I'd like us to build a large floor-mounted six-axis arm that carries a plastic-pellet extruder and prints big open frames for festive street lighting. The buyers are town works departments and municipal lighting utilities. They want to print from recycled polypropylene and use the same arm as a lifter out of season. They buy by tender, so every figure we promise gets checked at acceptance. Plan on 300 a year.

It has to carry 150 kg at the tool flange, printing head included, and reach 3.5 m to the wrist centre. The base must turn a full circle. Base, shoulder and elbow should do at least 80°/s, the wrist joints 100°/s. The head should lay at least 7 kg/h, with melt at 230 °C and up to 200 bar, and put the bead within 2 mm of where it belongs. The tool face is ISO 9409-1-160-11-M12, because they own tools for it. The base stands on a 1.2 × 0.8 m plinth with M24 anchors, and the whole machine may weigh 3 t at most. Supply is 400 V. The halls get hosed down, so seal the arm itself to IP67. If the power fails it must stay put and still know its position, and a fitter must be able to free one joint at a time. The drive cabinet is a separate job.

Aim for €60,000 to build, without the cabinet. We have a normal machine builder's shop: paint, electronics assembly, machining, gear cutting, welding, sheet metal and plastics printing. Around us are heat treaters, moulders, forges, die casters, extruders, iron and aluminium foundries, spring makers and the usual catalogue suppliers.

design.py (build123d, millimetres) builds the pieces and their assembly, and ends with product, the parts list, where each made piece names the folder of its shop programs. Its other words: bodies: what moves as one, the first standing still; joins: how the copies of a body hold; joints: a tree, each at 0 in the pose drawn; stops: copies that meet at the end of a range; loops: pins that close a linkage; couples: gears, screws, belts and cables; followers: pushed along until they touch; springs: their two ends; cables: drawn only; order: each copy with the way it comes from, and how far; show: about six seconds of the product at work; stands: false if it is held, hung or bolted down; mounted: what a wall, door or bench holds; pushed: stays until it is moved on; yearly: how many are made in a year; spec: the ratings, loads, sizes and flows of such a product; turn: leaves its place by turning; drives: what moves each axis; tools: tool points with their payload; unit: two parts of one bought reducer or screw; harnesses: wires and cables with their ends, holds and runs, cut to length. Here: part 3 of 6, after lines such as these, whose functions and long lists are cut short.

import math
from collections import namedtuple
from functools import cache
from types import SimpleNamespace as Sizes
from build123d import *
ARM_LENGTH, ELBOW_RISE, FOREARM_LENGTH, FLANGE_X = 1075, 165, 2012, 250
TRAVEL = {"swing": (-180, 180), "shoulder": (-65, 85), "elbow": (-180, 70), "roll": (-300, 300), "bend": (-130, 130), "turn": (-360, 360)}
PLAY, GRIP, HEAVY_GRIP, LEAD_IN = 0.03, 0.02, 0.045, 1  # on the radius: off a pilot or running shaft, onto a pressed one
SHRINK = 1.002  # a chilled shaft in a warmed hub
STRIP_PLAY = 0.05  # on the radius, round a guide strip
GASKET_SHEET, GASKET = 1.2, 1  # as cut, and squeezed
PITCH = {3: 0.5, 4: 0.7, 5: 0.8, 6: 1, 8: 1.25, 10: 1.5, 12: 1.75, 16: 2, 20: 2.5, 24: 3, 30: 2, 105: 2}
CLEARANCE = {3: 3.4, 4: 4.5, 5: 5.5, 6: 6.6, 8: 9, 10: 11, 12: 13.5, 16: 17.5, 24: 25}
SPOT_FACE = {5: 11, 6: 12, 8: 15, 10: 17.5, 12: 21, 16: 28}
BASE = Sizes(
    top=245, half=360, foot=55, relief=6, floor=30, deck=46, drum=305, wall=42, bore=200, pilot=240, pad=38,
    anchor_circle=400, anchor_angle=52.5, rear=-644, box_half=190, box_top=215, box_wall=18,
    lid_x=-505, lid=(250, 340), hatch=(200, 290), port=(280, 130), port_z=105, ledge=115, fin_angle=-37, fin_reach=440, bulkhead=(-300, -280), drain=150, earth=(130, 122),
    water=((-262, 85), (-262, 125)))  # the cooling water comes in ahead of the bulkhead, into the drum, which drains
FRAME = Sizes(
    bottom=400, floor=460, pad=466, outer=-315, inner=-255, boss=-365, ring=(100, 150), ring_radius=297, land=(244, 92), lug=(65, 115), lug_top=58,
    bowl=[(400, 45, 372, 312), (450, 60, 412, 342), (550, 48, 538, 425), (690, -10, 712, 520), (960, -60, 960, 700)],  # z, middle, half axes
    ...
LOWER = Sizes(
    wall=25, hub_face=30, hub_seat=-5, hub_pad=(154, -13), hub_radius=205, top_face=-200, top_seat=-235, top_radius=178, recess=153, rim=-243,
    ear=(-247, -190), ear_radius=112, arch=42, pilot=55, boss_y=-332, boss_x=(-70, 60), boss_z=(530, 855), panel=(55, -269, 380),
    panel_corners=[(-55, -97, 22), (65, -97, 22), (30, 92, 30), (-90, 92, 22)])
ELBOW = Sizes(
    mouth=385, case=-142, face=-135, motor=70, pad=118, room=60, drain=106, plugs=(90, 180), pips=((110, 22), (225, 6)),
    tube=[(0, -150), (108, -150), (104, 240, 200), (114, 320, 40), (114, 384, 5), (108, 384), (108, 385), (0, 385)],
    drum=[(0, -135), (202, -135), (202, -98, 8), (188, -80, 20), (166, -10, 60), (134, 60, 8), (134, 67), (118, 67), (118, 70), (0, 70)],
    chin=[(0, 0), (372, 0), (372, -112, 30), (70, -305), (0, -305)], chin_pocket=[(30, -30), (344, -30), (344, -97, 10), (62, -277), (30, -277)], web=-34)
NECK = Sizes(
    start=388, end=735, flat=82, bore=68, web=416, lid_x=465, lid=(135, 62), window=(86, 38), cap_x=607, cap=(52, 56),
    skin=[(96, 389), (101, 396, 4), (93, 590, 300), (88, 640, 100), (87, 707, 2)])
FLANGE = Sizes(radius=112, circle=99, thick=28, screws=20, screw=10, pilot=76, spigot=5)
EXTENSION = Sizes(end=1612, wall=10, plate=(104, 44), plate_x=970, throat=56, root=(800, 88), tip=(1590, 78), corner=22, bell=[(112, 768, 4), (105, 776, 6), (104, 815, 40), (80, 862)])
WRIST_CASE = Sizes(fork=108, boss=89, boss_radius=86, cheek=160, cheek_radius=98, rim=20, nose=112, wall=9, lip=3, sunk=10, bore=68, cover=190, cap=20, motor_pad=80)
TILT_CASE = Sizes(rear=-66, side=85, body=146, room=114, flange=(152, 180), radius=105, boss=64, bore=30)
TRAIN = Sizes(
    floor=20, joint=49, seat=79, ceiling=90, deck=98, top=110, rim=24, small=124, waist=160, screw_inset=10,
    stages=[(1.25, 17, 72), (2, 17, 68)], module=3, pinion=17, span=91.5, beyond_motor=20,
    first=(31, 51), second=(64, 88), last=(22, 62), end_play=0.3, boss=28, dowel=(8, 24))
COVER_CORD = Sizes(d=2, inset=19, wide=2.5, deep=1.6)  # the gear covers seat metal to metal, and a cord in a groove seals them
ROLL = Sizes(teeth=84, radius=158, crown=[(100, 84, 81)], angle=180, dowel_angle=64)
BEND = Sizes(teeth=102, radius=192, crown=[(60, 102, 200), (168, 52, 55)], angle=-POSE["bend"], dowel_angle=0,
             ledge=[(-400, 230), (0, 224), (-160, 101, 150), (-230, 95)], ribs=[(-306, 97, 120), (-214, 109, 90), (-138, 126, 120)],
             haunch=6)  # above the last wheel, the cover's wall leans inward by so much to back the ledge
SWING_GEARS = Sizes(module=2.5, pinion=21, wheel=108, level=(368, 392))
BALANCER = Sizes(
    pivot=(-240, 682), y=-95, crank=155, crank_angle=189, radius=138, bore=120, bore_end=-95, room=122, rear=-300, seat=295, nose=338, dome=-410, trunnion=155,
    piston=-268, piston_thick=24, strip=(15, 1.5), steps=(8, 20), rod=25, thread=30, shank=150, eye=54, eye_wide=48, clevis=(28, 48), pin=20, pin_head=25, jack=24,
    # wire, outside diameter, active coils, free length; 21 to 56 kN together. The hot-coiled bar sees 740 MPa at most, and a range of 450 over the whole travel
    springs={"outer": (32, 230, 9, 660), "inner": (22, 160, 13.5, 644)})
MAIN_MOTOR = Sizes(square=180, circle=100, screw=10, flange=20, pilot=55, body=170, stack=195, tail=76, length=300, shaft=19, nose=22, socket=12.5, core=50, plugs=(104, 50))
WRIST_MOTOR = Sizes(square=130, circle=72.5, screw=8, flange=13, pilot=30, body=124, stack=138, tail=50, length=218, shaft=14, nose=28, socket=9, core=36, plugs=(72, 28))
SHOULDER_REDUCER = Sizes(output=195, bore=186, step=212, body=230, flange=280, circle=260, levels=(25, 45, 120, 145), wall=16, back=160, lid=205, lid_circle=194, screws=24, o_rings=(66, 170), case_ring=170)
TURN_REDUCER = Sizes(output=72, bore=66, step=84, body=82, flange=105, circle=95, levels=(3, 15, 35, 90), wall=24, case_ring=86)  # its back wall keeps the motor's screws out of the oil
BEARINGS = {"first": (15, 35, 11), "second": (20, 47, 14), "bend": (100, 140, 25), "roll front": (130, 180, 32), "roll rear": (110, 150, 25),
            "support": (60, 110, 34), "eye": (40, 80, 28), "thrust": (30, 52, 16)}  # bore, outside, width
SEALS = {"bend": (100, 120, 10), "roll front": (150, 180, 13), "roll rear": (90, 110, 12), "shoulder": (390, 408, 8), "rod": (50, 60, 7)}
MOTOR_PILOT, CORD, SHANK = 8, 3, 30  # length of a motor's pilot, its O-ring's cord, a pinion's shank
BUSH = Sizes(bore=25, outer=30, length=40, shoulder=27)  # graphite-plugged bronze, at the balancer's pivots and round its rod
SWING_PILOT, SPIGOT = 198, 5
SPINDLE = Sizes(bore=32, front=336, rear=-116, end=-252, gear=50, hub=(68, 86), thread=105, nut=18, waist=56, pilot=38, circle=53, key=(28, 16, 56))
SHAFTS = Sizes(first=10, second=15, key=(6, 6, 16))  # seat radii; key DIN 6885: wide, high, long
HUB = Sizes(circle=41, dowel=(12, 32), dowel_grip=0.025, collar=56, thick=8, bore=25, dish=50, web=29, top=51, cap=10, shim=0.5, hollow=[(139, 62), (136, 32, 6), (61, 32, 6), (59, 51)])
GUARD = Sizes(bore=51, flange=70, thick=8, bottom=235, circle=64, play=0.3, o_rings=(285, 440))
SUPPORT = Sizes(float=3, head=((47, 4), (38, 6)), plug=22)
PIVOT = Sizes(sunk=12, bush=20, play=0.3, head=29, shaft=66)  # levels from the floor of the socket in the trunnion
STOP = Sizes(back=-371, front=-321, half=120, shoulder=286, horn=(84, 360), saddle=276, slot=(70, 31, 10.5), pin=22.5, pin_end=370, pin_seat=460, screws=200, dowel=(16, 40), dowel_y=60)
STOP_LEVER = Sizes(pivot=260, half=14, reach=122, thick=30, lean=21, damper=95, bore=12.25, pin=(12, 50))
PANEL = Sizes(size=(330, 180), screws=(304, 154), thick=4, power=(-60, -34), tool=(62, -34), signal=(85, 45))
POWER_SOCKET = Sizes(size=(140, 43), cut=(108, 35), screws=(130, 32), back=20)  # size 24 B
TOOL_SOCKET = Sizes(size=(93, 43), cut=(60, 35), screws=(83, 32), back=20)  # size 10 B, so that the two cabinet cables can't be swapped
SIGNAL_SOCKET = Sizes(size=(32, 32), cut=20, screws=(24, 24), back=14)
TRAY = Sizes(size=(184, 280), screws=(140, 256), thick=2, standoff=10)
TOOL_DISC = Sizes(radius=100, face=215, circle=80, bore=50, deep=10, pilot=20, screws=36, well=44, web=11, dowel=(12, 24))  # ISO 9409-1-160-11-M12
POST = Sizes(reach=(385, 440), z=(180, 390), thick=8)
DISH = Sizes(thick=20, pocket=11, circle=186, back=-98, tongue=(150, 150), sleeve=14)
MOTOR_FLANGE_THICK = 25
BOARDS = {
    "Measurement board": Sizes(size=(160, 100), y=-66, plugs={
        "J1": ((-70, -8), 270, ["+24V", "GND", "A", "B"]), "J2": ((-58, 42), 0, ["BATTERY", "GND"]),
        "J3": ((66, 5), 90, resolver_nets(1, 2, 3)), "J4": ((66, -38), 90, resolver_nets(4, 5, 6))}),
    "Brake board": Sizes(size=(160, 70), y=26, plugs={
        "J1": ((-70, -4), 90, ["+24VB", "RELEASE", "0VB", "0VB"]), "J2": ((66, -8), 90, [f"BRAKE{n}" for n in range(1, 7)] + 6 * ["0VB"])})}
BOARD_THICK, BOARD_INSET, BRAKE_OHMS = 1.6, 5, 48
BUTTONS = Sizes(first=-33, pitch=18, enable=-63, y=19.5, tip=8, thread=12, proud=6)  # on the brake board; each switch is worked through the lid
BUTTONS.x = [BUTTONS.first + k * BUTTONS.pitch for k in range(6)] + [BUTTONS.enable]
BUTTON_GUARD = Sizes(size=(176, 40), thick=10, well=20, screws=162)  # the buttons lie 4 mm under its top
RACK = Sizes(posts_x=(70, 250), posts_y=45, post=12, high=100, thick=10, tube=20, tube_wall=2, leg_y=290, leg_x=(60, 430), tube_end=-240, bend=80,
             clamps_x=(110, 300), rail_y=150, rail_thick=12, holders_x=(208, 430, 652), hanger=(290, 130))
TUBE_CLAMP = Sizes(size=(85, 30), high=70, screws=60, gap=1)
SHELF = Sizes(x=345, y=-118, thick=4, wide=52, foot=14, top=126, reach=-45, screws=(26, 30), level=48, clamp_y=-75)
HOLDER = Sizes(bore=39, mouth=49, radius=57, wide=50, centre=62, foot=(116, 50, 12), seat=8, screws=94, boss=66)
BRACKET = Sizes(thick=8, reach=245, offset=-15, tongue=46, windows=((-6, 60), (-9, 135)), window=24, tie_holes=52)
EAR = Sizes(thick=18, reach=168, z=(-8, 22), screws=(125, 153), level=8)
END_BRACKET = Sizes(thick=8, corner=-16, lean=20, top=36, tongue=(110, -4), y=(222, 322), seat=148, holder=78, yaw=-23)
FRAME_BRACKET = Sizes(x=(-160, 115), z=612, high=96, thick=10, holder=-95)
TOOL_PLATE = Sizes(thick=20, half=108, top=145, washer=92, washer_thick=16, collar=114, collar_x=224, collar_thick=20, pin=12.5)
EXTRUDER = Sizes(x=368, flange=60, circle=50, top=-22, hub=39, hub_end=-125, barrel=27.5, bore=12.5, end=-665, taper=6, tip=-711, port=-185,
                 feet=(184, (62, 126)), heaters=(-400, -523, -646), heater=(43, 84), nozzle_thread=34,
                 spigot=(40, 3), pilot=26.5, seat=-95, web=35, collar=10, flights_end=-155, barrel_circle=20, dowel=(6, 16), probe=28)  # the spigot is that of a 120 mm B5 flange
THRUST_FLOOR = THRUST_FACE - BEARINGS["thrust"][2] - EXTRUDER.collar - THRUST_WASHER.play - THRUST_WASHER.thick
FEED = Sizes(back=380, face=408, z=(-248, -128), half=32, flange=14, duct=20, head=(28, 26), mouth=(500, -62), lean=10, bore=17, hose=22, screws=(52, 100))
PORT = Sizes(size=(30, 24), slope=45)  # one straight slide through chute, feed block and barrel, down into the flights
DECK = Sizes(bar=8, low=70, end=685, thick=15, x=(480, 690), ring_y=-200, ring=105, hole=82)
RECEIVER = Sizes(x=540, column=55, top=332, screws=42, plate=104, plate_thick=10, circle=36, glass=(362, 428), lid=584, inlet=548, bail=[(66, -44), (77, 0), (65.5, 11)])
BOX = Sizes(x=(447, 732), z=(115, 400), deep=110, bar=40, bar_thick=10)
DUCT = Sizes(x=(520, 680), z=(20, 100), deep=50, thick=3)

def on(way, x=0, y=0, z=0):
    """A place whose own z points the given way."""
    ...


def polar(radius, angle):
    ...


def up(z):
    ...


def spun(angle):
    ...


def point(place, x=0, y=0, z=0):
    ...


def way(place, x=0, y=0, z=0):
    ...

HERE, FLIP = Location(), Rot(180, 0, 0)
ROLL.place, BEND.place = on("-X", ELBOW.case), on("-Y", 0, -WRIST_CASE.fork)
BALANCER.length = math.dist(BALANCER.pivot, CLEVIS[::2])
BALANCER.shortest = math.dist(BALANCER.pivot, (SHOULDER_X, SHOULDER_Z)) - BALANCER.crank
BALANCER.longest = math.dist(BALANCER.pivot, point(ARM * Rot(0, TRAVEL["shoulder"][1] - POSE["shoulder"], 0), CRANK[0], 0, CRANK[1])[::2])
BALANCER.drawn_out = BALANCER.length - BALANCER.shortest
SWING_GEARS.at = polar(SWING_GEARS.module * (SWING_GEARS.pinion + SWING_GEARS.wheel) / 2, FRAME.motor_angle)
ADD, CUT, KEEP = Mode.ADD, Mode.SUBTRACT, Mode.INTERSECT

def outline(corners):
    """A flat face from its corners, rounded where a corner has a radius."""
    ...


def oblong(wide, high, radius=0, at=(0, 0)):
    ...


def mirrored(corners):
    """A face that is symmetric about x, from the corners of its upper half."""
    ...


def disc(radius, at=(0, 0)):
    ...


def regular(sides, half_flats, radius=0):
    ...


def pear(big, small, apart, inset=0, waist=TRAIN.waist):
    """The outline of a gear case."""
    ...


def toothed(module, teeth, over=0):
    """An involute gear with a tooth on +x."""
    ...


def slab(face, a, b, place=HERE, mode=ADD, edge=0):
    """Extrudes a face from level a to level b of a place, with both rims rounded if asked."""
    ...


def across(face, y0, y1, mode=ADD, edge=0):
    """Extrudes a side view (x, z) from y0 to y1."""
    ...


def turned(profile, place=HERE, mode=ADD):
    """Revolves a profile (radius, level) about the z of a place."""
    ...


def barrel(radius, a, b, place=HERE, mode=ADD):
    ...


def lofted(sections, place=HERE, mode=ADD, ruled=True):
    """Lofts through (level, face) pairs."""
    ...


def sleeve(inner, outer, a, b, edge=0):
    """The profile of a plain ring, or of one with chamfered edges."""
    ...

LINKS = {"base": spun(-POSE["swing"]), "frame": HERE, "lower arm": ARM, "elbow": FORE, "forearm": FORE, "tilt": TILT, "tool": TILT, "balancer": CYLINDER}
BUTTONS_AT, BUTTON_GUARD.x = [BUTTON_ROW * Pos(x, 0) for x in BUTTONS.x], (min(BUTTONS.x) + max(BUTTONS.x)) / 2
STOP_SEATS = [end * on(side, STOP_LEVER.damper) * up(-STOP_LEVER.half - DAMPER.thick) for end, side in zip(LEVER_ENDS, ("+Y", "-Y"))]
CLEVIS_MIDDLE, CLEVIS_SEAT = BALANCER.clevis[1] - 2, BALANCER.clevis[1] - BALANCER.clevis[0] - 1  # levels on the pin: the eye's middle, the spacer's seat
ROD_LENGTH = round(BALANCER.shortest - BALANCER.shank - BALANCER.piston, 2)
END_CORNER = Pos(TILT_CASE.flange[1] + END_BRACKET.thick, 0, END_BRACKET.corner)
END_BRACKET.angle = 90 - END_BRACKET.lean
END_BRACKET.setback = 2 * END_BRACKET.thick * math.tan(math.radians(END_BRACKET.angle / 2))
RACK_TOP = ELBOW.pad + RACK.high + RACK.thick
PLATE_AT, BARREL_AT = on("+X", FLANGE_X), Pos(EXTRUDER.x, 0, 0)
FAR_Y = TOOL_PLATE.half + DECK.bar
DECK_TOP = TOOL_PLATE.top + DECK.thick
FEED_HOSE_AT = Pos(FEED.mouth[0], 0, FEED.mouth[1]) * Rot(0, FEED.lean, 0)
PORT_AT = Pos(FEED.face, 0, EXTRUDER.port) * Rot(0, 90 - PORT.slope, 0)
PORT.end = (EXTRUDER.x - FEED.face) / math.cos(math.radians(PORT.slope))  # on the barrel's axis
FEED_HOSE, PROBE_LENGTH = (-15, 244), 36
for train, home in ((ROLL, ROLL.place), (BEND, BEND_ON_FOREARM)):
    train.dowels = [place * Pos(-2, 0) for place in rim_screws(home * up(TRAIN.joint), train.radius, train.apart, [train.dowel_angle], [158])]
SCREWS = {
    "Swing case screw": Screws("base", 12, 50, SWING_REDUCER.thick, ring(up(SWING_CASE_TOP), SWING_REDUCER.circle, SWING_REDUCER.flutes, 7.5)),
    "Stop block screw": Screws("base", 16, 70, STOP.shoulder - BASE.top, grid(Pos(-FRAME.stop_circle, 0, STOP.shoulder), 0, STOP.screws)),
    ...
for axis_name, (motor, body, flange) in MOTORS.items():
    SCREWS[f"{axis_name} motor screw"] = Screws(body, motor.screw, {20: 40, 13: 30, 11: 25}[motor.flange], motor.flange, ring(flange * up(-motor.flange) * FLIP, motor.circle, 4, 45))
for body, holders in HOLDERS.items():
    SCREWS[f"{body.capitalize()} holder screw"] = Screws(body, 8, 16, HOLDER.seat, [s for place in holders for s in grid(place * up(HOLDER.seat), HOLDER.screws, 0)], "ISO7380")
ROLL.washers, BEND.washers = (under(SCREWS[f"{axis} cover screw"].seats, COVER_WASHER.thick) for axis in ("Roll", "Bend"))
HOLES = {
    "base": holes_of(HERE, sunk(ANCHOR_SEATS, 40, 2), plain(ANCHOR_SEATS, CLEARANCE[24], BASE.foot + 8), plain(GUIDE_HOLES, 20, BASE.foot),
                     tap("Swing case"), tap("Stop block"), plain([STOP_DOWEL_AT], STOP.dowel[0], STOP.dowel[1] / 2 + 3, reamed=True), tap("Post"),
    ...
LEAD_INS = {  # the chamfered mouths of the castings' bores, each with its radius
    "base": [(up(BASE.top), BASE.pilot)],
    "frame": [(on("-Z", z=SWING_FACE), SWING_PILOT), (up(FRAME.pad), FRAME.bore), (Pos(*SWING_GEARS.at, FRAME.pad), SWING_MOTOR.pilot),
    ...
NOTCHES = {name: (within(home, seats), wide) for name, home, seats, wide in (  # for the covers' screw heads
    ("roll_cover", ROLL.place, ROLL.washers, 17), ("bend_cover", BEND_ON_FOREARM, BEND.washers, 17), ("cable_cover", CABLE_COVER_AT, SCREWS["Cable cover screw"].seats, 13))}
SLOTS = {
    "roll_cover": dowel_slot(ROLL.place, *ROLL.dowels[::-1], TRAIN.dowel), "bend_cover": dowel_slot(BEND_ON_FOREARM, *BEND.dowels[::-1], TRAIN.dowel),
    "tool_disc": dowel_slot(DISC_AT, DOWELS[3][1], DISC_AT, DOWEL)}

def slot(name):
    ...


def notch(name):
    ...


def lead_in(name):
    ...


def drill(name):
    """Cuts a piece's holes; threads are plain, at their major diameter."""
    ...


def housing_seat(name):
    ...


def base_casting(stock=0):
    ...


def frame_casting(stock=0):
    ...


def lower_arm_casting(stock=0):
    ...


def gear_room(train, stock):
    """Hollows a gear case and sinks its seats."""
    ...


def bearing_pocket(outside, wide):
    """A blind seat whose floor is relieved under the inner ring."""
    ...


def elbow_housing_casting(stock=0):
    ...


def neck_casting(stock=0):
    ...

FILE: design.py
def extension_casting(stock=0):
    e, start, along = EXTENSION, NECK.end, on("+X")
    pilot, tip, back = FLANGE.pilot - PLAY + stock, start - FLANGE.spigot - stock, e.end - FLANGE.thick
    with BuildPart() as extension:
        lofted([(x, regular(8, half, e.corner)) for x, half in (e.root, e.tip)], along)
        turned([(0, tip), (pilot, tip), (pilot, start - stock), (FLANGE.radius, start - stock), *e.bell, (0, e.bell[-1][1])], along)
        turned([(0, back - 20), (72, back - 20), (86, back, 4), (FLANGE.radius, back), (FLANGE.radius, e.end + stock), (0, e.end + stock)], along)
        turned([(0, tip), (e.throat + 10, tip), (e.throat + 10, start + 10), (e.throat, start + 10), (e.throat, start + 20), (86, start + 34, 8), (86, e.root[0] + 18, 20), (60, e.root[0] + 66),
                (60, back - 30), (WRIST_CASE.bore - 1, back), (WRIST_CASE.bore - 1, e.end + stock), (0, e.end + stock)], along, CUT)
        lofted([(x, regular(8, half - e.wall, e.corner - e.wall)) for x, half in (e.root, e.tip)], along, CUT)
        for steps, mode in ((((-4, -8), (1, 0)), ADD), (((-0.5, 10), (1.5, 6)), CUT)):  # frame of the name plate
            lofted([(z, oblong(e.plate[0] - less, e.plate[1] - less, 7 - less / 2)) for z, less in steps], on("-Y", e.plate_x, -e.root[1]), mode)
    return extension.part


def wrist_barrel(radius, offset):
    """The motor barrel's side view: round, with a wedge of a nose that lets the tilt housing swing past."""
    lean = 180 - TRAVEL["bend"][1]
    apex, (run, rise) = -offset / math.sin(math.radians(lean)), polar(400, lean)
    return (disc(radius, (-BEND.apart, 0)) & outline([(apex, 0, 45), (apex - run, rise), (apex - run, -rise)])).face()


def wrist_housing_casting(stock=0):
    w, face = WRIST_CASE, EXTENSION.end - FOREARM_LENGTH
    seat, seal, lip = housing_seat("bend") - stock, SEALS["bend"][1] / 2 - stock, SEALS["bend"][0] / 2 + 4
    shoulder = w.fork + TRAIN.floor - BEARINGS["bend"][2] + stock
    with BuildPart() as housing:
        slab(pear(BEND.radius, TRAIN.small, BEND.apart), 0, TRAIN.joint + 20, BEND.place, edge=8)
        slab(oblong(900, 500), TRAIN.joint + stock, TRAIN.top, BEND.place, CUT)
        across(pear(w.cheek_radius, TRAIN.small, BEND.apart, waist=900), w.fork, w.cheek + 20, edge=8)
        across(oblong(900, 500), w.cheek + stock, w.cover, CUT)
        across(wrist_barrel(TRAIN.small - 2, w.nose), -w.fork - 10, w.fork + 10)
        turned([(0, face - stock), (FLANGE.radius, face - stock), (FLANGE.radius, face + 24, 4), (106, face + 36, 10), (104, face + 130), (0, face + 130)], on("+X"))
        for side in ("-Y", "+Y"):
            turned([(0, w.boss), (w.boss_radius - 4, w.boss, 4), (w.boss_radius, w.fork + 2), (0, w.fork + 2)], on(side))
        across(wrist_barrel(TRAIN.small - w.rim, w.nose + w.wall), -w.fork - 1, w.cheek + 10, CUT)
        across(wrist_barrel(TRAIN.small - 2 - w.wall, w.nose + w.wall), 6 - w.fork, w.fork - 6, CUT)
        barrel(w.motor_pad, -stock, 2, BEND.place * Pos(*BEND.motor))
        turned([(0, -6), (WRIST_MOTOR.pilot + 7.5, -6), (WRIST_MOTOR.pilot - 4.5, 6), (0, 6)], BEND.place * Pos(*BEND.motor), CUT)  # cast lead-in for the motor's O-ring
        barrel(w.cap - 3, -200, -145, on("+X"), CUT)
        across(pear(w.cheek_radius, TRAIN.small, BEND.apart, w.rim - 1, 900), w.fork + TRAIN.floor, w.cheek + 10, CUT)
        gear_room(BEND, stock)
        hollow = (disc(BEND.radius - TRAIN.rim - 3) & oblong(400, 400, at=(65, 0))) - disc(w.boss_radius)
        slab(hollow.face(), TRAIN.floor - w.sunk, TRAIN.floor + 1, BEND.place, CUT)
        for side in ("-Y", "+Y"):
            turned([(0, w.boss - 1), (lip, w.boss - 1), (lip, w.boss + w.lip + stock), (seal, w.boss + w.lip + stock), (seal, shoulder),
                    (seat, shoulder), (seat, w.fork + 25), (0, w.fork + 25)], on(side), CUT)
        turned([(0, face - 20), (w.bore, face - 20), (w.bore, face + 16), (92, face + 44, 10), (92, face + 100), (0, face + 100)], on("+X"), CUT)
        turned(sleeve(w.bore, FLANGE.pilot - 2 * PLAY + stock, face - FLANGE.spigot - stock, face + 1), on("+X"))
    return housing.part


def tilt_housing_casting(stock=0):
    t, body = TILT_CASE, TURN_REDUCER.body
    with BuildPart() as housing:
        slab(oblong(t.body, t.body, 34), t.rear - stock, t.flange[0] - 20, on("+X"))
        turned([(0, 70), (68, 70), (97, 118, 20), (99, t.flange[0], 3), (t.radius, t.flange[0] + 2), (t.radius, t.flange[1] + stock), (0, t.flange[1] + stock)], on("+X"))
        for side in ("-Y", "+Y"):
            turned([(0, 40), (t.boss, 40), (t.boss - 6, t.side + stock), (0, t.side + stock)], on(side))
        slab(outline([(body, EAR.z[0]), (EAR.reach, EAR.z[0], 12), (EAR.reach, EAR.z[1], 12), (body, EAR.z[1])]), t.flange[1] - EAR.thick, t.flange[1] + stock, on("+X"))
        slab(oblong(t.room, t.room, 16), t.rear - 10, t.flange[0], on("+X"), CUT)
        turned([(0, 108), (66, 108), (body + 2, 122, 3), (body + 2, t.flange[1] - 20), (body - stock, t.flange[1] - 20), (body - stock, t.flange[1] + 10), (0, t.flange[1] + 10)], on("+X"), CUT)
        barrel(t.bore - stock, -t.side - 10, t.side + 10, on("+Y"), CUT)
    return housing.part


def gear_cover_casting(train, stock=0):
    t, foot, ledge = TRAIN, TRAIN.joint, TRAIN.seat + 2
    shape = lambda inset: pear(train.radius, t.small, train.apart, inset)

    def crown(inset):
        small = t.small - 19 - inset
        return mirrored([(-train.apart - small, small, small - 7), *((x - inset, y - inset, radius - inset) for x, y, radius in train.crown)])

    with BuildPart() as cover:
        lofted([(foot - stock, shape(-stock / 30)), (t.deck, shape(1))])
        fillet(cover.faces().sort_by(Axis.Z)[-1].edges(), 14)
        if train is BEND:  # a ledge round the small end and the waist
            lofted([(z, mirrored([(x + draft, y - draft, *rest) for x, y, *rest in train.ledge])) for z, draft in ((ledge, 0), (t.deck + 1, 2))], mode=CUT)
        lofted([(ledge - 1, crown(-2)) if train is BEND else (t.deck - 1, crown(0)), (t.top, crown(5))])
        fillet(cover.faces().sort_by(Axis.Z)[-1].edges(), 8)
        for x, y, angle in getattr(train, "ribs", []):
            lofted([(ledge - 1, oblong(20, 7, 2, (-1, 0))), (t.deck - 1, oblong(4, 4, 1, (-10, 0)))], Pos(x, y) * spun(angle))
        upper = [(t.last[1], shape(t.rim + 0.3)), (t.ceiling, shape(t.rim + 1 + train.haunch))] if train is BEND else [(t.ceiling, shape(t.rim + 1))]
        lofted([(foot - 10, shape(t.rim - 0.4)), *upper], mode=CUT)
        if train is BEND:
            turned([(0, t.top + 1), (90, t.top + 1), (86, t.top - 2.5), (0, t.top - 2.5)], mode=CUT)  # sunk medallion
            turned([(0, t.ceiling - 1), (92, t.ceiling - 1), (86, t.top - 10, 5), (0, t.top - 10)], mode=CUT)
    return cover.part


def cable_cover_casting(stock=0):
    w, foot = WRIST_CASE, WRIST_CASE.cheek + GASKET
    shape = lambda inset: pear(w.cheek_radius, TRAIN.small, BEND.apart, inset, 900)
    with BuildPart() as cover:
        lofted([(foot - stock, shape(-stock / 30)), (w.cover, shape(1))])
        fillet(cover.faces().sort_by(Axis.Z)[-1].edges(), 16)
        lofted([(foot - 10, shape(w.rim - 1.4)), (w.cover - 6, shape(w.rim))], mode=CUT)
    return cover.part


def spring_spigots(play):
    """The radii of the steps that centre the two springs."""
    return [outside / 2 - wire - play for wire, outside, _, _ in BALANCER.springs.values()]


def balancer_housing_casting(stock=0):
    b, (low, high) = BALANCER, BALANCER.steps
    (outer, inner), floor = spring_spigots(2), b.nose - SEALS["rod"][2] - BUSH.length - 1
    bore = [(BUSH.outer, b.nose), (BUSH.outer, floor), (BUSH.shoulder, floor), (BUSH.shoulder, b.seat - high)]
    cored = [(BUSH.shoulder - stock, b.nose + stock), (BUSH.shoulder - stock, b.seat - high)]
    with BuildPart() as housing:
        turned([(b.bore - stock, b.rear - stock), (b.radius + 4, b.rear - stock), (b.radius + 4, b.rear + 30, 4), (b.radius, b.rear + 38, 6), (b.radius, b.seat - 5, 30),
                (96, b.nose - 8, 15), (52, b.nose - 4), (50, b.nose), *([(50, b.nose + stock), *cored] if stock else bore),
                (inner, b.seat - high), (inner, b.seat - low), (outer, b.seat - low), (outer, b.seat), (b.room, b.seat, 2), (b.room, b.bore_end), (b.bore - stock, b.bore_end)])
        for side in ("-X", "+X"):
            turned([(0, b.room + 1), (60, b.room + 1), (46, b.trunnion - 1), (46, b.trunnion + stock), (0, b.trunnion + stock)], on(side))
    return housing.part


def balancer_cap_casting(stock=0):
    b, high = BALANCER, BALANCER.rear - BALANCER.dome
    with BuildPart() as cap:
        turned([(b.bore - 8, -4 - stock), (b.bore - 1 + stock * 0.8, -4 - stock), (b.bore - 1 + stock, -stock), (b.radius + 4, -stock), (b.radius + 3.4, 15, 2), (b.bore + 2, 15, 2),
                (b.bore, 40, 20), (64, high, 20), (0, high), (0, high - 26), (22, high - 26, 3), (28, high - 10, 4), (60, high - 10, 12), (b.bore - 10, 37, 12)])
    return cap.part


# ================================================================ machined castings
def machined(casting, name):
    with BuildPart() as piece:
        add(casting)
        if name in NOTCHES:
            notch(name)
        if name in LEAD_INS:
            lead_in(name)
        drill(name)
    return piece.part


def make_base():
    return machined(base_casting(), "base")


def make_frame():
    return machined(frame_casting(), "frame")


def make_lower_arm():
    return machined(lower_arm_casting(), "lower_arm")


def make_elbow_housing():
    return machined(elbow_housing_casting(), "elbow_housing")


def make_neck():
    with BuildPart() as neck:
        add(neck_casting())
        turned(register(SPINDLE.pilot, SPIGOT + 1), on("-X", NECK.start), CUT)
        turned(register(FLANGE.pilot, SPIGOT + 1), on("+X", NECK.end), CUT)
        drill("neck")
    return neck.part


def register(radius, deep):
    """A centring recess with its lead-in."""
    return [(0, 0), (radius + LEAD_IN, 0), (radius, -LEAD_IN), (radius, -deep), (0, -deep)]


def make_extension():
    with BuildPart() as extension:
        add(extension_casting())
        turned(register(FLANGE.pilot, SPIGOT + 1), on("+X", EXTENSION.end), CUT)
        drill("extension")
    return extension.part


def make_wrist_housing():
    return machined(wrist_housing_casting(), "wrist_housing")


def make_tilt_housing():
    return machined(tilt_housing_casting(), "tilt_housing")


def cord_line(train, offset=0):
    return pear(train.radius, TRAIN.small, train.apart, COVER_CORD.inset + offset).outer_wire()


def gear_cover(train, name):
    with BuildPart() as cover:
        add(gear_cover_casting(train))
        slab(Face(cord_line(train, -COVER_CORD.wide / 2), [cord_line(train, COVER_CORD.wide / 2)]), TRAIN.joint, TRAIN.joint + COVER_CORD.deep, mode=CUT)
        for shaft in ("first", "second"):
            _, outside, wide = BEARINGS[shaft]
            turned(bearing_pocket(outside, wide + TRAIN.end_play), Pos(*getattr(train, shaft), TRAIN.ceiling) * FLIP, CUT)
        if train is ROLL:
            barrel(SEALS["roll rear"][1] / 2, TRAIN.ceiling - 1, TRAIN.top - 4, mode=CUT)
            barrel(SEALS["roll rear"][1] / 2 - 6, TRAIN.ceiling, TRAIN.top + 1, mode=CUT)
        lead_in(name)
        notch(name)
        slot(name)
        drill(name)
    return cover.part


def make_roll_cover():
    return gear_cover(ROLL, "roll_cover")


def make_bend_cover():
    return gear_cover(BEND, "bend_cover")


def make_cable_cover():
    return machined(cable_cover_casting(), "cable_cover")


def make_balancer_housing():
    return machined(balancer_housing_casting(), "balancer_housing")


def make_balancer_cap():
    return machined(balancer_cap_casting(), "balancer_cap")


# ================================================================ turned pieces
def stepped(start, *steps, bore=0, edge=0.5):
    """The profile of a shaft from level start through steps (radius, end level), with chamfered ends and shoulders."""
    profile, level = [], start
    for k, (radius, end) in enumerate(steps):
        rises = k == 0 or radius - steps[k - 1][0] > edge
        falls = k == len(steps) - 1 or radius - steps[k + 1][0] > edge
        profile += [(radius - edge, level), (radius, level + edge)] if rises else [(radius, level)]
        profile += [(radius, end - edge), (radius - edge, end)] if falls else [(radius, end)]
        level = end
    if isinstance(bore, list):
        return profile + bore
    return profile + ([(bore + edge, level), (bore, level - edge), (bore, start + edge), (bore + edge, start)] if bore else [(0, level), (0, start)])


def grooved(profile, bore, levels, wide=4, deep=0.8 * CORD):
    """A shaft's profile with grooves in its first step, for O-rings or a strip that bear in the bore."""
    crest, floor, half = profile[1][0], bore - deep, wide / 2
    return profile[:2] + [corner for z in levels for corner in ((crest, z - half), (floor, z - half), (floor, z + half), (crest, z + half))] + profile[2:]


def filleted(profile, radius):
    """A shaft's profile with a fillet in the corner behind its first step."""
    return [*profile[:2], (*profile[2], radius), *profile[3:]]


def tip_radius(module, teeth):
    return module * (teeth + 2) / 2


def counterbored(top, seat, size=16):
    return [(SPOT_FACE[size] / 2 - 1, top), (SPOT_FACE[size] / 2 - 1, seat), (CLEARANCE[size] / 2, seat), (CLEARANCE[size] / 2, 0)]


def journal(name):
    return BEARINGS[name][0] / 2 + {"support": -0.01, "roll front": GRIP}.get(name, 0.005)  # g6, n6 or k5


def relief(thread):
    return thread / 2 - 0.75 * PITCH[thread]


def level_x(level):
    """Where a level of the roll train lies along the forearm."""
    return ELBOW.case - level


(M1, PINION_1, WHEEL_1), (M2, PINION_2, WHEEL_2) = TRAIN.stages
TEETH = {  # module, teeth, from, to
    "swing_pinion": (SWING_GEARS.module, SWING_GEARS.pinion, FRAME.pad - SWING_GEARS.level[1] - 1, FRAME.pad - SWING_GEARS.level[0] + 1),
    "motor_pinion": (M1, PINION_1, WRIST_MOTOR.nose, TRAIN.first[1] + 1),
    "first_wheel": (M1, WHEEL_1, *TRAIN.first),
    "first_shaft": (M2, PINION_2, TRAIN.second[0] - 1, TRAIN.second[1] + 0.5),
    "second_wheel": (M2, WHEEL_2, *TRAIN.second),
    "second_shaft": (TRAIN.module, TRAIN.pinion, TRAIN.last[0], TRAIN.second[0]),
    "roll_wheel": (TRAIN.module, ROLL.teeth, *TRAIN.last),
    "bend_wheel": (TRAIN.module, BEND.teeth, *TRAIN.last)}
RIM = {name: (tip_radius(module, teeth), end) for name, (module, teeth, _, end) in TEETH.items()}
KEYS = {  # seat radius, level of the key's middle, key
    "first_shaft": (SHAFTS.first, sum(TRAIN.first) / 2 - 1, SHAFTS.key),
    "second_shaft": (SHAFTS.second, sum(TRAIN.second) / 2 + 1, SHAFTS.key),
    "spindle": (SPINDLE.gear, level_x(54), SPINDLE.key)}
HUB_END, RELIEF = TILT_CASE.side - WRIST_CASE.fork, 4
NUT_FACE, SUPPORT_FACE = SPINDLE.rear - BEARINGS["roll rear"][2], FRAME.boss - LOWER.ear[0]
NOZZLE_TOP, NOZZLE_FLATS = EXTRUDER.end + EXTRUDER.nozzle_thread, 36
PROFILES = {  # (radius, level)
    # the pinions' shanks stand on the floors of their sockets; at the motors' peaks they bend with 109 and 90 MPa
    "swing_pinion": filleted(stepped(MAIN_MOTOR.nose - SHANK, (MAIN_MOTOR.socket * SHRINK, MAIN_MOTOR.nose + 5), (17, TEETH["swing_pinion"][2]), RIM["swing_pinion"]), 3),
    "motor_pinion": filleted(stepped(WRIST_MOTOR.nose - SHANK, (WRIST_MOTOR.socket * SHRINK, TRAIN.first[0] - 1), RIM["motor_pinion"]), 1.8),
    "first_wheel": stepped(TRAIN.first[0], RIM["first_wheel"], bore=SHAFTS.first),
    "second_wheel": stepped(TRAIN.second[0], RIM["second_wheel"], bore=SHAFTS.second),
    "first_shaft": stepped(TRAIN.floor - BEARINGS["first"][2], (journal("first"), TRAIN.floor), (SHAFTS.first * SHRINK, TRAIN.first[1]), (14, TEETH["first_shaft"][2]), RIM["first_shaft"],
                           (SHAFTS.first, TRAIN.ceiling), (journal("first"), TRAIN.ceiling + BEARINGS["first"][2])),
    "second_shaft": stepped(TRAIN.floor - BEARINGS["second"][2], (journal("second"), TRAIN.floor), (SHAFTS.second, TEETH["second_shaft"][2]), RIM["second_shaft"],
                            (SHAFTS.second * SHRINK, TRAIN.ceiling), (journal("second"), TRAIN.ceiling + BEARINGS["second"][2])),
    "roll_wheel": stepped(TRAIN.floor, (61, TRAIN.last[0]), RIM["roll_wheel"], SPINDLE.hub, bore=SPINDLE.gear),
    "bend_wheel": stepped(HUB_END - SPIGOT, (TILT_CASE.bore - PLAY, HUB_END), (journal("bend"), TRAIN.floor), (HUB.collar, TRAIN.last[0]), RIM["bend_wheel"],
                          bore=[*HUB.hollow, (HUB.dish + LEAD_IN, HUB.top), (HUB.dish, HUB.top - LEAD_IN), (HUB.dish, HUB.web), (0, HUB.web), (0, HUB_END - SPIGOT)]),
    "stub_axle": stepped(HUB_END - SPIGOT, (TILT_CASE.bore - PLAY, HUB_END + HUB.shim), (journal("bend"), TRAIN.floor), (HUB.collar, TRAIN.floor + HUB.thick), bore=HUB.bore, edge=LEAD_IN),
    # spindle and neck are two pieces, as the lathe takes 650 between centres
    "spindle": stepped(SPINDLE.end, (SEALS["roll rear"][0] / 2, level_x(SPINDLE.hub[1] + 2)), (SPINDLE.gear + HEAVY_GRIP, level_x(TRAIN.floor)),
                       (SPINDLE.thread / 2, NUT_FACE + 1 - RELIEF), (relief(SPINDLE.thread), NUT_FACE + 1), (journal("roll rear"), SPINDLE.rear + 5),
                       (SPINDLE.waist, SPINDLE.front - 30), (journal("roll front"), SPINDLE.front + BEARINGS["roll front"][2]), (SEALS["roll front"][0] / 2, NECK.start),
                       (SPINDLE.pilot - PLAY, NECK.start + SPIGOT), bore=SPINDLE.bore, edge=LEAD_IN),
    "guard_tube": grooved(stepped(GUARD.bottom, (FRAME.bore - GUARD.play, FRAME.pad), (GUARD.flange, FRAME.pad + GUARD.thick), bore=GUARD.bore, edge=2), FRAME.bore, GUARD.o_rings),
    "stop_pin": stepped(STOP.pin_end - STOP.pin_seat, (STOP.pin - PLAY, 0), edge=LEAD_IN),
    # the reducer alone locates the arm: the support bearing's inner ring, whose load stands still, floats on its greased journal
    "support_shaft": stepped(SUPPORT_FACE - BEARINGS["support"][2] - SUPPORT.float, (journal("support"), SUPPORT_FACE + SUPPORT.float), (FRAME.shaft + HEAVY_GRIP, 0), *SUPPORT.head, edge=LEAD_IN),
    "motor_flange": stepped(-MOTOR_PILOT, (SHOULDER_REDUCER.back - PLAY, 0), (SHOULDER_REDUCER.lid, MOTOR_FLANGE_THICK), bore=MAIN_MOTOR.pilot, edge=LEAD_IN),
    "pivot_shaft": stepped(0, (BUSH.bore - PLAY, PIVOT.bush + BUSH.length + PIVOT.play), (PIVOT.head, PIVOT.shaft), bore=counterbored(PIVOT.shaft, 48), edge=LEAD_IN),

    # the clevis screw clamps the pin's head, the bearing and the spacer against a faced boss on the far cheek
    "clevis_pin": stepped(0, (BALANCER.pin - 0.005, CLEVIS_MIDDLE + BEARINGS["eye"][2] / 2), (BALANCER.pin_head - 0.01, 2 * CLEVIS_MIDDLE), bore=counterbored(2 * CLEVIS_MIDDLE, CLEVIS_MIDDLE), edge=LEAD_IN),
    "eye_spacer": stepped(0, (BALANCER.pin_head - 0.2, CLEVIS_MIDDLE - BEARINGS["eye"][2] / 2 - CLEVIS_SEAT), bore=BALANCER.pin + 0.1),
    # the piston rides on a guide strip in the machined bore, 430 mm or more behind the rod's bush: 2 kN across are 0.6 MPa on it
    "piston": grooved(stepped(-BALANCER.piston_thick, (BALANCER.bore - 0.5, 0), *zip(spring_spigots(1), BALANCER.steps), bore=BALANCER.thread / 2, edge=LEAD_IN),
                      BALANCER.bore - STRIP_PLAY, [-BALANCER.piston_thick / 2], *BALANCER.strip),
    "piston_rod": stepped(-BALANCER.piston_thick, (BALANCER.thread / 2, BALANCER.steps[1] - RELIEF), (relief(BALANCER.thread), BALANCER.steps[1]), (BALANCER.rod - PLAY, ROD_LENGTH),
                          (relief(BALANCER.thread), ROD_LENGTH + RELIEF), (BALANCER.thread / 2, ROD_LENGTH + 38), edge=1.5),
    "tool_disc": stepped(0, (TOOL_DISC.radius, FLANGE_X - TOOL_DISC.face), edge=LEAD_IN,
                         bore=[(r, z + FLANGE_X - TOOL_DISC.face) for r, z in register(TOOL_DISC.bore, TOOL_DISC.deep)[1:4]]
                         + [(TOOL_DISC.well, FLANGE_X - TOOL_DISC.face - TOOL_DISC.deep), (TOOL_DISC.well, TOOL_DISC.web), (TOOL_DISC.pilot, TOOL_DISC.web),
                            (TOOL_DISC.pilot, LEAD_IN), (TOOL_DISC.pilot + LEAD_IN, 0)]),
    "centring_boss": stepped(2 - TOOL_DISC.deep, (TOOL_DISC.bore - PLAY, 0), (TOOL_PLATE.pin * SHRINK, TOOL_PLATE.thick - 1), edge=LEAD_IN),
    "tool_washer": stepped(0, (TOOL_PLATE.washer, TOOL_PLATE.washer_thick), edge=LEAD_IN),
    "rack_post": stepped(0, (RACK.post, RACK.high), bore=[(CLEARANCE[10] / 2, RACK.high), (CLEARANCE[10] / 2, 0)]),
    "thrust_hub": stepped(EXTRUDER.hub_end, (EXTRUDER.hub, EXTRUDER.top - 12), (EXTRUDER.flange, EXTRUDER.top), edge=LEAD_IN,
                          bore=[(r, z + EXTRUDER.top) for r, z in register(EXTRUDER.spigot[0], EXTRUDER.spigot[1] + 0.5)[1:4]]
                          + [(BEARINGS["thrust"][1] / 2, EXTRUDER.top - EXTRUDER.spigot[1] - 0.5), (BEARINGS["thrust"][1] / 2, THRUST_FLOOR),
                             (EXTRUDER.bore + 1, THRUST_FLOOR), (EXTRUDER.bore + 1, EXTRUDER.seat)]
                          + [(r, EXTRUDER.hub_end - z) for r, z in register(EXTRUDER.pilot, EXTRUDER.seat - EXTRUDER.hub_end)[3:0:-1]]),
    "barrel": [(EXTRUDER.barrel - EXTRUDER.taper, EXTRUDER.end), (EXTRUDER.barrel, EXTRUDER.end + EXTRUDER.taper),
               *stepped(EXTRUDER.end, (EXTRUDER.barrel, EXTRUDER.hub_end - 1), (EXTRUDER.pilot - 0.01, EXTRUDER.seat), edge=1.5, bore=[(EXTRUDER.bore, EXTRUDER.seat), (EXTRUDER.bore, EXTRUDER.end)])[2:]],
    "nozzle": [(4, EXTRUDER.tip), (16, EXTRUDER.end - 12), (21, EXTRUDER.end - 10), (21, EXTRUDER.end), (relief(30), EXTRUDER.end), (relief(30), EXTRUDER.end + RELIEF),
               (15, EXTRUDER.end + RELIEF), (15, NOZZLE_TOP - 1.5), (13.5, NOZZLE_TOP), (10, NOZZLE_TOP), (10, EXTRUDER.end - 8), (2.5, EXTRUDER.end - 12.5), (2.5, EXTRUDER.tip)]}


def key_seat(name):
    """The floor of a shaft's keyseat, with x along the shaft."""
    radius, level, (_, high, _) = KEYS[name]
    return on("+X", radius - 0.6 * high, 0, level) * spun(90)


def keyway(name):
    """A hub's keyway for that shaft: its width, and how far it reaches from the axis."""
    radius, _, (wide, high, _) = KEYS[name]
    return wide, round(radius + 0.4 * high + 0.3, 1)


def lathe_piece(name, keyed_to=None):
    """A turned blank, then its teeth, keyseat or keyway, slot and holes."""
    with BuildPart() as piece:
        with BuildSketch(Plane.XZ):
            add(outline(PROFILES[name]))
        revolve()
        if name in TEETH:
            module, teeth, start, end = TEETH[name]
            slab(Face(Wire.make_circle(tip_radius(module, teeth) + 2), [toothed(module, teeth, 0.2).outer_wire()]), start - 0.01, end + 0.01, mode=CUT)
        if name in KEYS:
            wide, high, long = KEYS[name][2]
            slab(oblong(long, wide, wide / 2), 0, high, key_seat(name), CUT)
        if keyed_to:
            wide, reach = keyway(keyed_to)
            slab(oblong(reach, wide, at=(reach / 2, 0)), 0, TRAIN.top, mode=CUT)
        if name in SLOTS:
            slot(name)
        if name in HOLES:
            drill(name)
    return piece.part


@cache
def make_swing_pinion():
    return lathe_piece("swing_pinion")


@cache
def make_motor_pinion():
    return lathe_piece("motor_pinion")


@cache
def make_first_shaft():
    return lathe_piece("first_shaft")


@cache
def make_second_shaft():
    return lathe_piece("second_shaft")


@cache
def make_first_wheel():
    return lathe_piece("first_wheel", keyed_to="first_shaft")


@cache
def make_second_wheel():
    return lathe_piece("second_wheel", keyed_to="second_shaft")


@cache
def make_roll_wheel():
    return lathe_piece("roll_wheel", keyed_to="spindle")


@cache
def make_bend_wheel():
    return lathe_piece("bend_wheel")


@cache
def make_stub_axle():
    return lathe_piece("stub_axle")


@cache
def make_spindle():
    return lathe_piece("spindle")


@cache
def make_guard_tube():
    return lathe_piece("guard_tube")


@cache
def make_stop_pin():
    return lathe_piece("stop_pin")


@cache
def make_support_shaft():
    return lathe_piece("support_shaft")


@cache
def make_motor_flange():
    return lathe_piece("motor_flange")


@cache
def make_pivot_shaft():
    return lathe_piece("pivot_shaft")


@cache
def make_clevis_pin():
    return lathe_piece("clevis_pin")


@cache
def make_eye_spacer():
    return lathe_piece("eye_spacer")


@cache
def make_piston():
    return lathe_piece("piston")


@cache
def make_piston_rod():
    return lathe_piece("piston_rod")


@cache
def make_tool_disc():
    return lathe_piece("tool_disc")


@cache
def make_centring_boss():
    return lathe_piece("centring_boss")


@cache
def make_tool_washer():
    return lathe_piece("tool_washer")


@cache
def make_rack_post():
    return lathe_piece("rack_post")


@cache
def make_thrust_hub():
    return lathe_piece("thrust_hub")


def port_face():
    return oblong(*PORT.size, PORT.size[1] / 2)


@cache
def make_barrel():
    with BuildPart() as piece:
        add(lathe_piece("barrel"))
        slab(port_face(), PORT.end, 0, BARREL_AT.inverse() * PORT_AT, CUT)
    return piece.part


@cache
def make_nozzle():
    with BuildPart() as nozzle:
        add(lathe_piece("nozzle"))
        slab(oblong(100, NOZZLE_FLATS), EXTRUDER.tip, NOZZLE_TOP, mode=KEEP)  # for a spanner
    return nozzle.part


# ================================================================ plates and gaskets
def plate(name, face, thick, *windows):
    with BuildPart() as piece:
        with BuildSketch():
            add(face)
            for window in windows:
                add(window, mode=CUT)
        extrude(amount=thick, dir=(0, 0, 1))
        drill(name)
    return piece.part


def make_post():
    (a, b), (low, high) = POST.reach, POST.z  # carries the swing axis's zero mark
    return plate("post", outline([(a, low, 4), (b, low, 4), (b, high, 4), (a, high, 4)]), POST.thick)


def make_panel():
    return plate("panel", oblong(*PANEL.size, 12), PANEL.thick, oblong(*POWER_SOCKET.cut, 2, PANEL.power), oblong(*TOOL_SOCKET.cut, 2, PANEL.tool), disc(SIGNAL_SOCKET.cut / 2, PANEL.signal))


def make_panel_gasket():
    return plate("panel_gasket", oblong(*PANEL.size, 12), GASKET_SHEET, oblong(*BASE.port, 20))


def make_lid():
    return plate("lid", oblong(*BASE.lid, 16), PANEL.thick)


def make_button_guard():
    g, row = BUTTON_GUARD, 5 * BUTTONS.pitch
    return plate("button_guard", oblong(*g.size, 8, (g.x, 0)), g.thick, oblong(row + g.well, g.well, g.well / 2, (BUTTONS.first + row / 2, 0)), disc(g.well / 2, (BUTTONS.enable, 0)))


def make_lid_gasket():
    return plate("lid_gasket", oblong(*BASE.lid, 16), GASKET_SHEET, oblong(*BASE.hatch, 20))


def make_tray():
    return plate("tray", oblong(*TRAY.size, 18), TRAY.thick, *(disc(15, (0, side * BASE.earth[0])) for side in (-1, 1)))


def make_cable_gasket():
    edge, window = (pear(WRIST_CASE.cheek_radius, TRAIN.small, BEND.apart, inset, 900) for inset in (0, WRIST_CASE.rim - 1))
    return plate("cable_gasket", edge, GASKET_SHEET, window)


def make_tilt_cover():
    return plate("tilt_cover", oblong(TILT_CASE.body, TILT_CASE.body, 34), PANEL.thick)


def make_tilt_gasket():
    return plate("tilt_gasket", oblong(TILT_CASE.body, TILT_CASE.body, 34), GASKET_SHEET, oblong(TILT_CASE.room, TILT_CASE.room, 16))


def make_shim():
    """Its thickness is picked on the bench to preload the bend axis's two taper roller bearings."""
    return plate("shim", disc(BEARINGS["bend"][0] / 2 - 1), HUB.shim, disc(TILT_CASE.bore + 0.3))


def make_neck_lid():
    return plate("neck_lid", oblong(*NECK.lid, 26), PANEL.thick)


def make_neck_cap():
    return plate("neck_cap", oblong(*NECK.cap, 8), PANEL.thick)


def make_frame_bracket():
    a, b = FRAME_BRACKET.x
    return plate("frame_bracket", oblong(b - a, FRAME_BRACKET.high, 12, ((a + b) / 2, 0)), FRAME_BRACKET.thick)


@cache
def make_arm_bracket():
    half, side, end = (LOWER.boss_x[1] - LOWER.boss_x[0]) / 2 + 18, BRACKET.tongue, BRACKET.reach + 62
    face = outline([(-half, -18, 17), (half, -18, 17), (half, 18, 17), (side, 24, 20), (side + BRACKET.offset, end, 12),
                    (BRACKET.offset - side, end, 12), (-side - 8, 24, 10), (-half, 18, 17)])
    return plate("arm_bracket", face, BRACKET.thick, *(disc(BRACKET.window, at) for at in BRACKET.windows))


def end_bracket_legs():
    """The two flat legs, each from the outer corner: the foot along -x, the seat along +x; y is the piece's -y."""
    b, (near, far), (tip, low) = END_BRACKET, END_BRACKET.y, END_BRACKET.tongue
    top, edge = b.corner - b.top, b.corner - low
    foot = [(-b.setback, -near), (edge, -near), (edge, -tip, 8), (top, -tip, 20), (top, -far, 20), (-b.setback, -far)]
    return foot, [(b.setback, -far), (b.seat, -far, 20), (b.seat, -near, 20), (b.setback, -near)]


def make_end_bracket():
    b, (foot, seat) = END_BRACKET, end_bracket_legs()
    flat = END_CORNER * Plane((0, 0, 0), (0, 0, -1), (-1, 0, 0)).location
    with BuildPart() as bracket:
        slab(outline(foot), 0, b.thick, flat)
        add(flat * Solid.revolve(on("+X", -b.setback) * oblong(b.y[1] - b.y[0], b.thick, at=(-sum(b.y) / 2, b.thick / 2)), b.angle, Axis((-b.setback, 0, 2 * b.thick), (0, -1, 0))))
        slab(outline(seat), 0, b.thick, flat * Rot(0, -b.angle, 0))
        drill("end_bracket")
    return bracket.part


def make_rack_plate():
    (front, rear), y = (RACK.clamps_x[1] + 28, RACK.posts_x[0] - 22), RACK.posts_y + 20
    face = outline([(rear, -y, 14), (RACK.posts_x[1] + 22, -y, 14), (front, 100, 30), (front, RACK.leg_y + 50, 14), (RACK.clamps_x[0] - 28, RACK.leg_y + 50, 14), (rear, 100, 30)])
    return plate("rack_plate", face, RACK.thick, oblong(110, 230, 30, (175, 105)))


def make_rail():
    return plate("rail", oblong(RACK.holders_x[2] - RACK.holders_x[0] + HOLDER.foot[0] + 6, 56, 8, (RACK.holders_x[1], 0)), RACK.rail_thick)


def make_collar():
    """The hose package's ring on the tool disc; the cables wind onto it as axis 6 turns."""
    outer, inner, lug, slit, end = TOOL_PLATE.collar, TOOL_DISC.radius + 0.02, 16, 2, -160
    with BuildSketch() as face:
        Circle(outer)
        add(outline([(-lug, end, 4), (lug, end, 4), (lug, 0), (-lug, 0)]))
        Circle(inner, mode=CUT)
        add(oblong(2 * slit, 200, at=(0, -100)), mode=CUT)
    return plate("collar", face.sketch, TOOL_PLATE.collar_thick)


def make_tool_plate():
    half, top = TOOL_PLATE.half, TOOL_PLATE.top
    return plate("tool_plate", outline([(-half, -half, half), (half, -half, half), (half, top, 3), (-half, top, 3)]), TOOL_PLATE.thick)


def make_near_bar():
    return plate("near_bar", outline([(FLANGE_X - 2, DECK.low - 3, 4), (DECK.end, DECK.low - 3, 4), (DECK.end, TOOL_PLATE.top, 2), (FLANGE_X - 2, TOOL_PLATE.top, 4)]), DECK.bar)


def make_far_bar():
    return plate("far_bar", outline([(FLANGE_X - 2, 0, 8), (340, 0, 30), (450, DECK.low, 40), (BOX.x[1], DECK.low, 4), (BOX.x[1], TOOL_PLATE.top, 2),
                                     (FLANGE_X - 2, TOOL_PLATE.top, 4)]), DECK.bar)


def make_deck():
    (a, b), front = DECK.x, DECK.ring_y - DECK.ring
    face = outline([(a, front, DECK.ring), (b, front, DECK.ring), (b, FAR_Y - 1, 4), (a, FAR_Y - 1, 4)])
    return plate("deck", face, DECK.thick, disc(DECK.hole, ((a + b) / 2, DECK.ring_y)), disc(FEED.hose + 2, (RECEIVER.x - 2, 0)))


def make_receiver_plate():
    return plate("receiver_plate", oblong(RECEIVER.plate, RECEIVER.plate, 4), RECEIVER.plate_thick, disc(12.5))


@cache
def make_box_bar():
    return plate("box_bar", oblong(BOX.bar, BOX.z[1] - DECK.low, at=(0, (BOX.z[1] + DECK.low) / 2)), BOX.bar_thick)


def angle_section(u, v, leg_u, leg_v, thick):
    """A bent angle: its outer corner at (u, v), its legs' ends at leg_u and leg_v, inside radius one thickness."""
    du, dv = math.copysign(thick, leg_u - u), math.copysign(thick, leg_v - v)
    return outline([(u, leg_v), (u, v, 2 * thick), (leg_u, v), (leg_u, v + dv), (u + du, v + dv, thick), (u + du, leg_v)])


def make_shelf():
    s = SHELF
    with BuildPart() as shelf:
        slab(angle_section(s.y - s.thick, s.top, s.reach, s.foot, s.thick), s.x - s.wide / 2, s.x + s.wide / 2, on("+X"))
        drill("shelf")
    return shelf.part


def make_duct():
    with BuildPart() as duct:
        slab(angle_section(FAR_Y, DUCT.z[0], FAR_Y + DUCT.deep, DUCT.z[1], DUCT.thick), *DUCT.x, on("+X"))
        drill("duct")
    return duct.part


def board(name):
    size = BOARDS[name].size
    with BuildPart() as card:
        with BuildSketch():
            Rectangle(*size)
            with GridLocations(size[0] - 2 * BOARD_INSET, size[1] - 2 * BOARD_INSET, 2, 2):
                Circle(1.6, mode=CUT)
        extrude(amount=BOARD_THICK)
    return card.part


def make_measurement_board():
    return board("Measurement board")


def make_brake_board():
    return board("Brake board")


# ================================================================ milled, bent and printed pieces
def stop_block_face(stock=0):
    """A foot with two horns, whose slanted faces seat the dampers."""
    s, (back, top), (_, y, z) = STOP, STOP.horn, point(STOP_SEATS[0])
    seat = [(y + (level - z) * math.tan(math.radians(STOP_LEVER.lean)), level, 2) for level in (top, s.saddle)]
    side = [(s.half, BASE.top - stock), (s.half, s.shoulder, 5), (back, s.shoulder, 4), (back, top, 2), *seat]
    return outline(side + [(-y, *rest) for y, *rest in side[::-1]])


def stop_slot():
    return oblong(*STOP.slot)


def make_stop_block():
    with BuildPart() as block:
        slab(stop_block_face(), STOP.back, STOP.front, on("+X"))
        slab(stop_slot(), BASE.top, STOP.horn[1], Pos(-FRAME.stop_circle, 0) * spun(90), CUT)
        drill("stop_block")
    return block.part


def make_stop_lever():
    with BuildSketch() as face:
        with Locations((STOP_LEVER.reach / 2, 0)):
            SlotCenterToCenter(STOP_LEVER.reach, 2 * STOP_LEVER.half)
    return plate("stop_lever", face.sketch, STOP_LEVER.thick)


def rod_eye_face():
    b = BALANCER
    return outline([(-b.shank, -30), (-95, -30, 60), (-28, -b.eye, 60), (b.eye, -b.eye, b.eye), (b.eye, b.eye, b.eye), (-28, b.eye, 60), (-95, 30, 60), (-b.shank, 30)])


def make_rod_eye():
    half, (_, outside, wide) = BALANCER.eye_wide / 2, BEARINGS["eye"]
    with BuildPart() as eye:
        slab(rod_eye_face(), -half, half)
        turned(register(housing_seat("eye"), half + wide / 2), up(half), CUT)
        barrel(outside / 2 - 4, -half, half, mode=CUT)
        drill("rod_eye")
    return eye.part


def dish_face():
    radius, (front, top) = LOWER.hub_radius - 2, DISH.tongue
    return (disc(radius) & outline([(DISH.back, -250), (250, -250), (250, -54), (front + 12, -54, 14), (front + 12, 40, 60), (front - 50, top, 40),
                                    (DISH.back + 30, top, 20), (DISH.back, 0, 100)])).face()


def make_cable_dish():
    with BuildPart() as dish:
        slab(dish_face(), 0, DISH.thick)
        barrel(LOWER.hub_pad[0] + 4, 0, DISH.pocket, mode=CUT)
        drill("cable_dish")
    return dish.part


def feed_block_face():
    return (oblong(FEED.face - FEED.back, 2 * FEED.half, at=((FEED.face + FEED.back) / 2, 0)) - disc(EXTRUDER.barrel, (EXTRUDER.x, 0))).face()


def make_feed_block():
    with BuildPart() as block:
        slab(feed_block_face(), *FEED.z)
        slab(port_face(), PORT.end, PORT.size[0], PORT_AT, CUT)
        drill("feed_block")
    return block.part


def make_column():
    with BuildPart() as column:
        slab(oblong(RECEIVER.column, RECEIVER.column), DECK_TOP, RECEIVER.top)
        drill("column")
    return column.part


def make_chute():
    f, port, front, (long, wide) = FEED, EXTRUDER.port, FEED.face + FEED.flange, FEED.head
    mouth = lambda u, v: tuple(point(FEED_HOSE_AT, u, 0, v)[::2])
    side = [(front, port - 13), (*mouth(long, -32), 40), mouth(long, 0), mouth(-long, 0), (*mouth(-long, -38), 12), (front, port + 47)]
    flank = [(f.duct, f.z[0]), (f.duct, f.z[1]), (wide, f.z[1] + 30), (wide, 0)]
    knee = Axis(FEED_HOSE_AT).intersect(Plane(PORT_AT * on("+X")))
    with BuildPart() as chute:
        across(outline(side), -wide, wide)
        slab(outline(flank + [(-y, z) for y, z in flank[::-1]]), front, 2 * front, on("+X"), KEEP)
        slab(oblong(2 * f.half, f.z[1] - f.z[0], 2, (0, sum(f.z) / 2)), f.face + 0.2, front, on("+X"))  # with play for the printed face
        with BuildLine() as slide:
            slope = Line(Vector(point(PORT_AT, z=PORT.end)), knee - Vector(way(PORT_AT, z=8)))
            bend = TangentArc(slope @ 1, knee + Vector(way(FEED_HOSE_AT, z=8)), tangent=slope % 1)
            Line(bend @ 1, FEED_HOSE_AT.position)
        with BuildSketch(Plane(PORT_AT * up(PORT.end))):
            add(port_face())
        sweep(path=slide.line, mode=CUT)
        turned([(0, 1), (f.hose, 1), (f.hose, FEED_HOSE[0]), (f.bore, FEED_HOSE[0]), (f.bore - 6, FEED_HOSE[0] - 9), (0, FEED_HOSE[0] - 9)], FEED_HOSE_AT, CUT)  # socket and funnel
        drill("chute")
    return chute.part


def make_rack_tube():
    r, level = RACK, RACK_TOP + TUBE_CLAMP.high / 2
    with BuildPart() as tube:
        with BuildLine() as path:
            FilletPolyline((r.leg_x[0], r.leg_y, level), (r.leg_x[1], r.leg_y, level), (r.leg_x[1], r.tube_end, level), radius=r.bend)
        with BuildSketch(Plane((r.leg_x[0], r.leg_y, level), z_dir=(1, 0, 0))):
            Circle(r.tube)
            Circle(r.tube - r.tube_wall, mode=CUT)
        sweep(path=path.line)
    return tube.part


# ================================================================ standard parts
def revolved(profile):
    with BuildPart() as piece:
        turned(profile)
    return piece.part


@cache
def screw(standard, size, length):
    with BuildPart() as piece:
        shank = [(0, -length), (size / 2 - 0.1 * size, -length), (size / 2, 0.1 * size - length), (size / 2, 0)]
        if standard == "ISO7380":
            head, high, key = {5: (9.5, 2.75, 3), 8: (14, 4.4, 5)}[size]
            turned([*shank, (head / 2, 0), (head / 2, 0.2 * high), (0.4 * head, 0.65 * high), (0.24 * head, high), (0, high)])
            slab(regular(6, key / 2), 0.4 * high, high, mode=CUT)
        else:
            head, key = {3: (5.5, 2.5), 4: (7, 3), 5: (8.5, 4), 6: (10, 5), 8: (13, 6), 10: (16, 8), 12: (18, 10), 16: (24, 14)}[size]
            turned([*shank, (head / 2, 0), (head / 2, 0.9 * size), (head / 2 - 0.09 * size, size), (0, size)])
            slab(regular(6, key / 2), 0.45 * size, size, mode=CUT)
    return piece.part


def fitted(name):
    s = SCREWS[name]
    return [LINKS[s.body] * seat * screw(s.standard, s.size, s.length) for seat in s.seats]


@cache
def bearing_ring(name, outer):
    """One ring of a rolling bearing; the rolling elements are drawn with the inner one."""
    bore, outside, wide = BEARINGS[name]
    split = bore / 2 + 0.18 * (outside - bore)
    gap, rise = 0.04 * outer, 0.18 * (outside - bore)
    race = [(split + gap, 0), (split + gap, 0.15 * wide), (split + rise + gap, 0.3 * wide), (split + rise + gap, 0.7 * wide), (split + gap, 0.85 * wide), (split + gap, wide)]
    seat = outside / 2 if outer else bore / 2
    return revolved([*race, (seat, wide), (seat, 0)])


def thrust_ring(housing):
    """A washer of the thrust bearing; the rollers are drawn with the shaft's."""
    bore, outside, wide = BEARINGS["thrust"]
    return revolved(sleeve(bore / 2 + 1, outside / 2, -4.25, 0) if housing else sleeve(bore / 2, outside / 2 - 0.3, -wide, -4.25))


@cache
def lip_seal(name):
    shaft, outside, wide = (v / k for v, k in zip(SEALS[name], (2, 2, 1)))
    return revolved([(shaft + 1, 0), (outside, 0), (outside, wide), (outside - 2, wide), (outside - 2, 2), (shaft + 3, 2), (shaft + 2.5, wide - 2), (shaft - 0.4, wide - 2), (shaft - 0.4, wide - 3)])
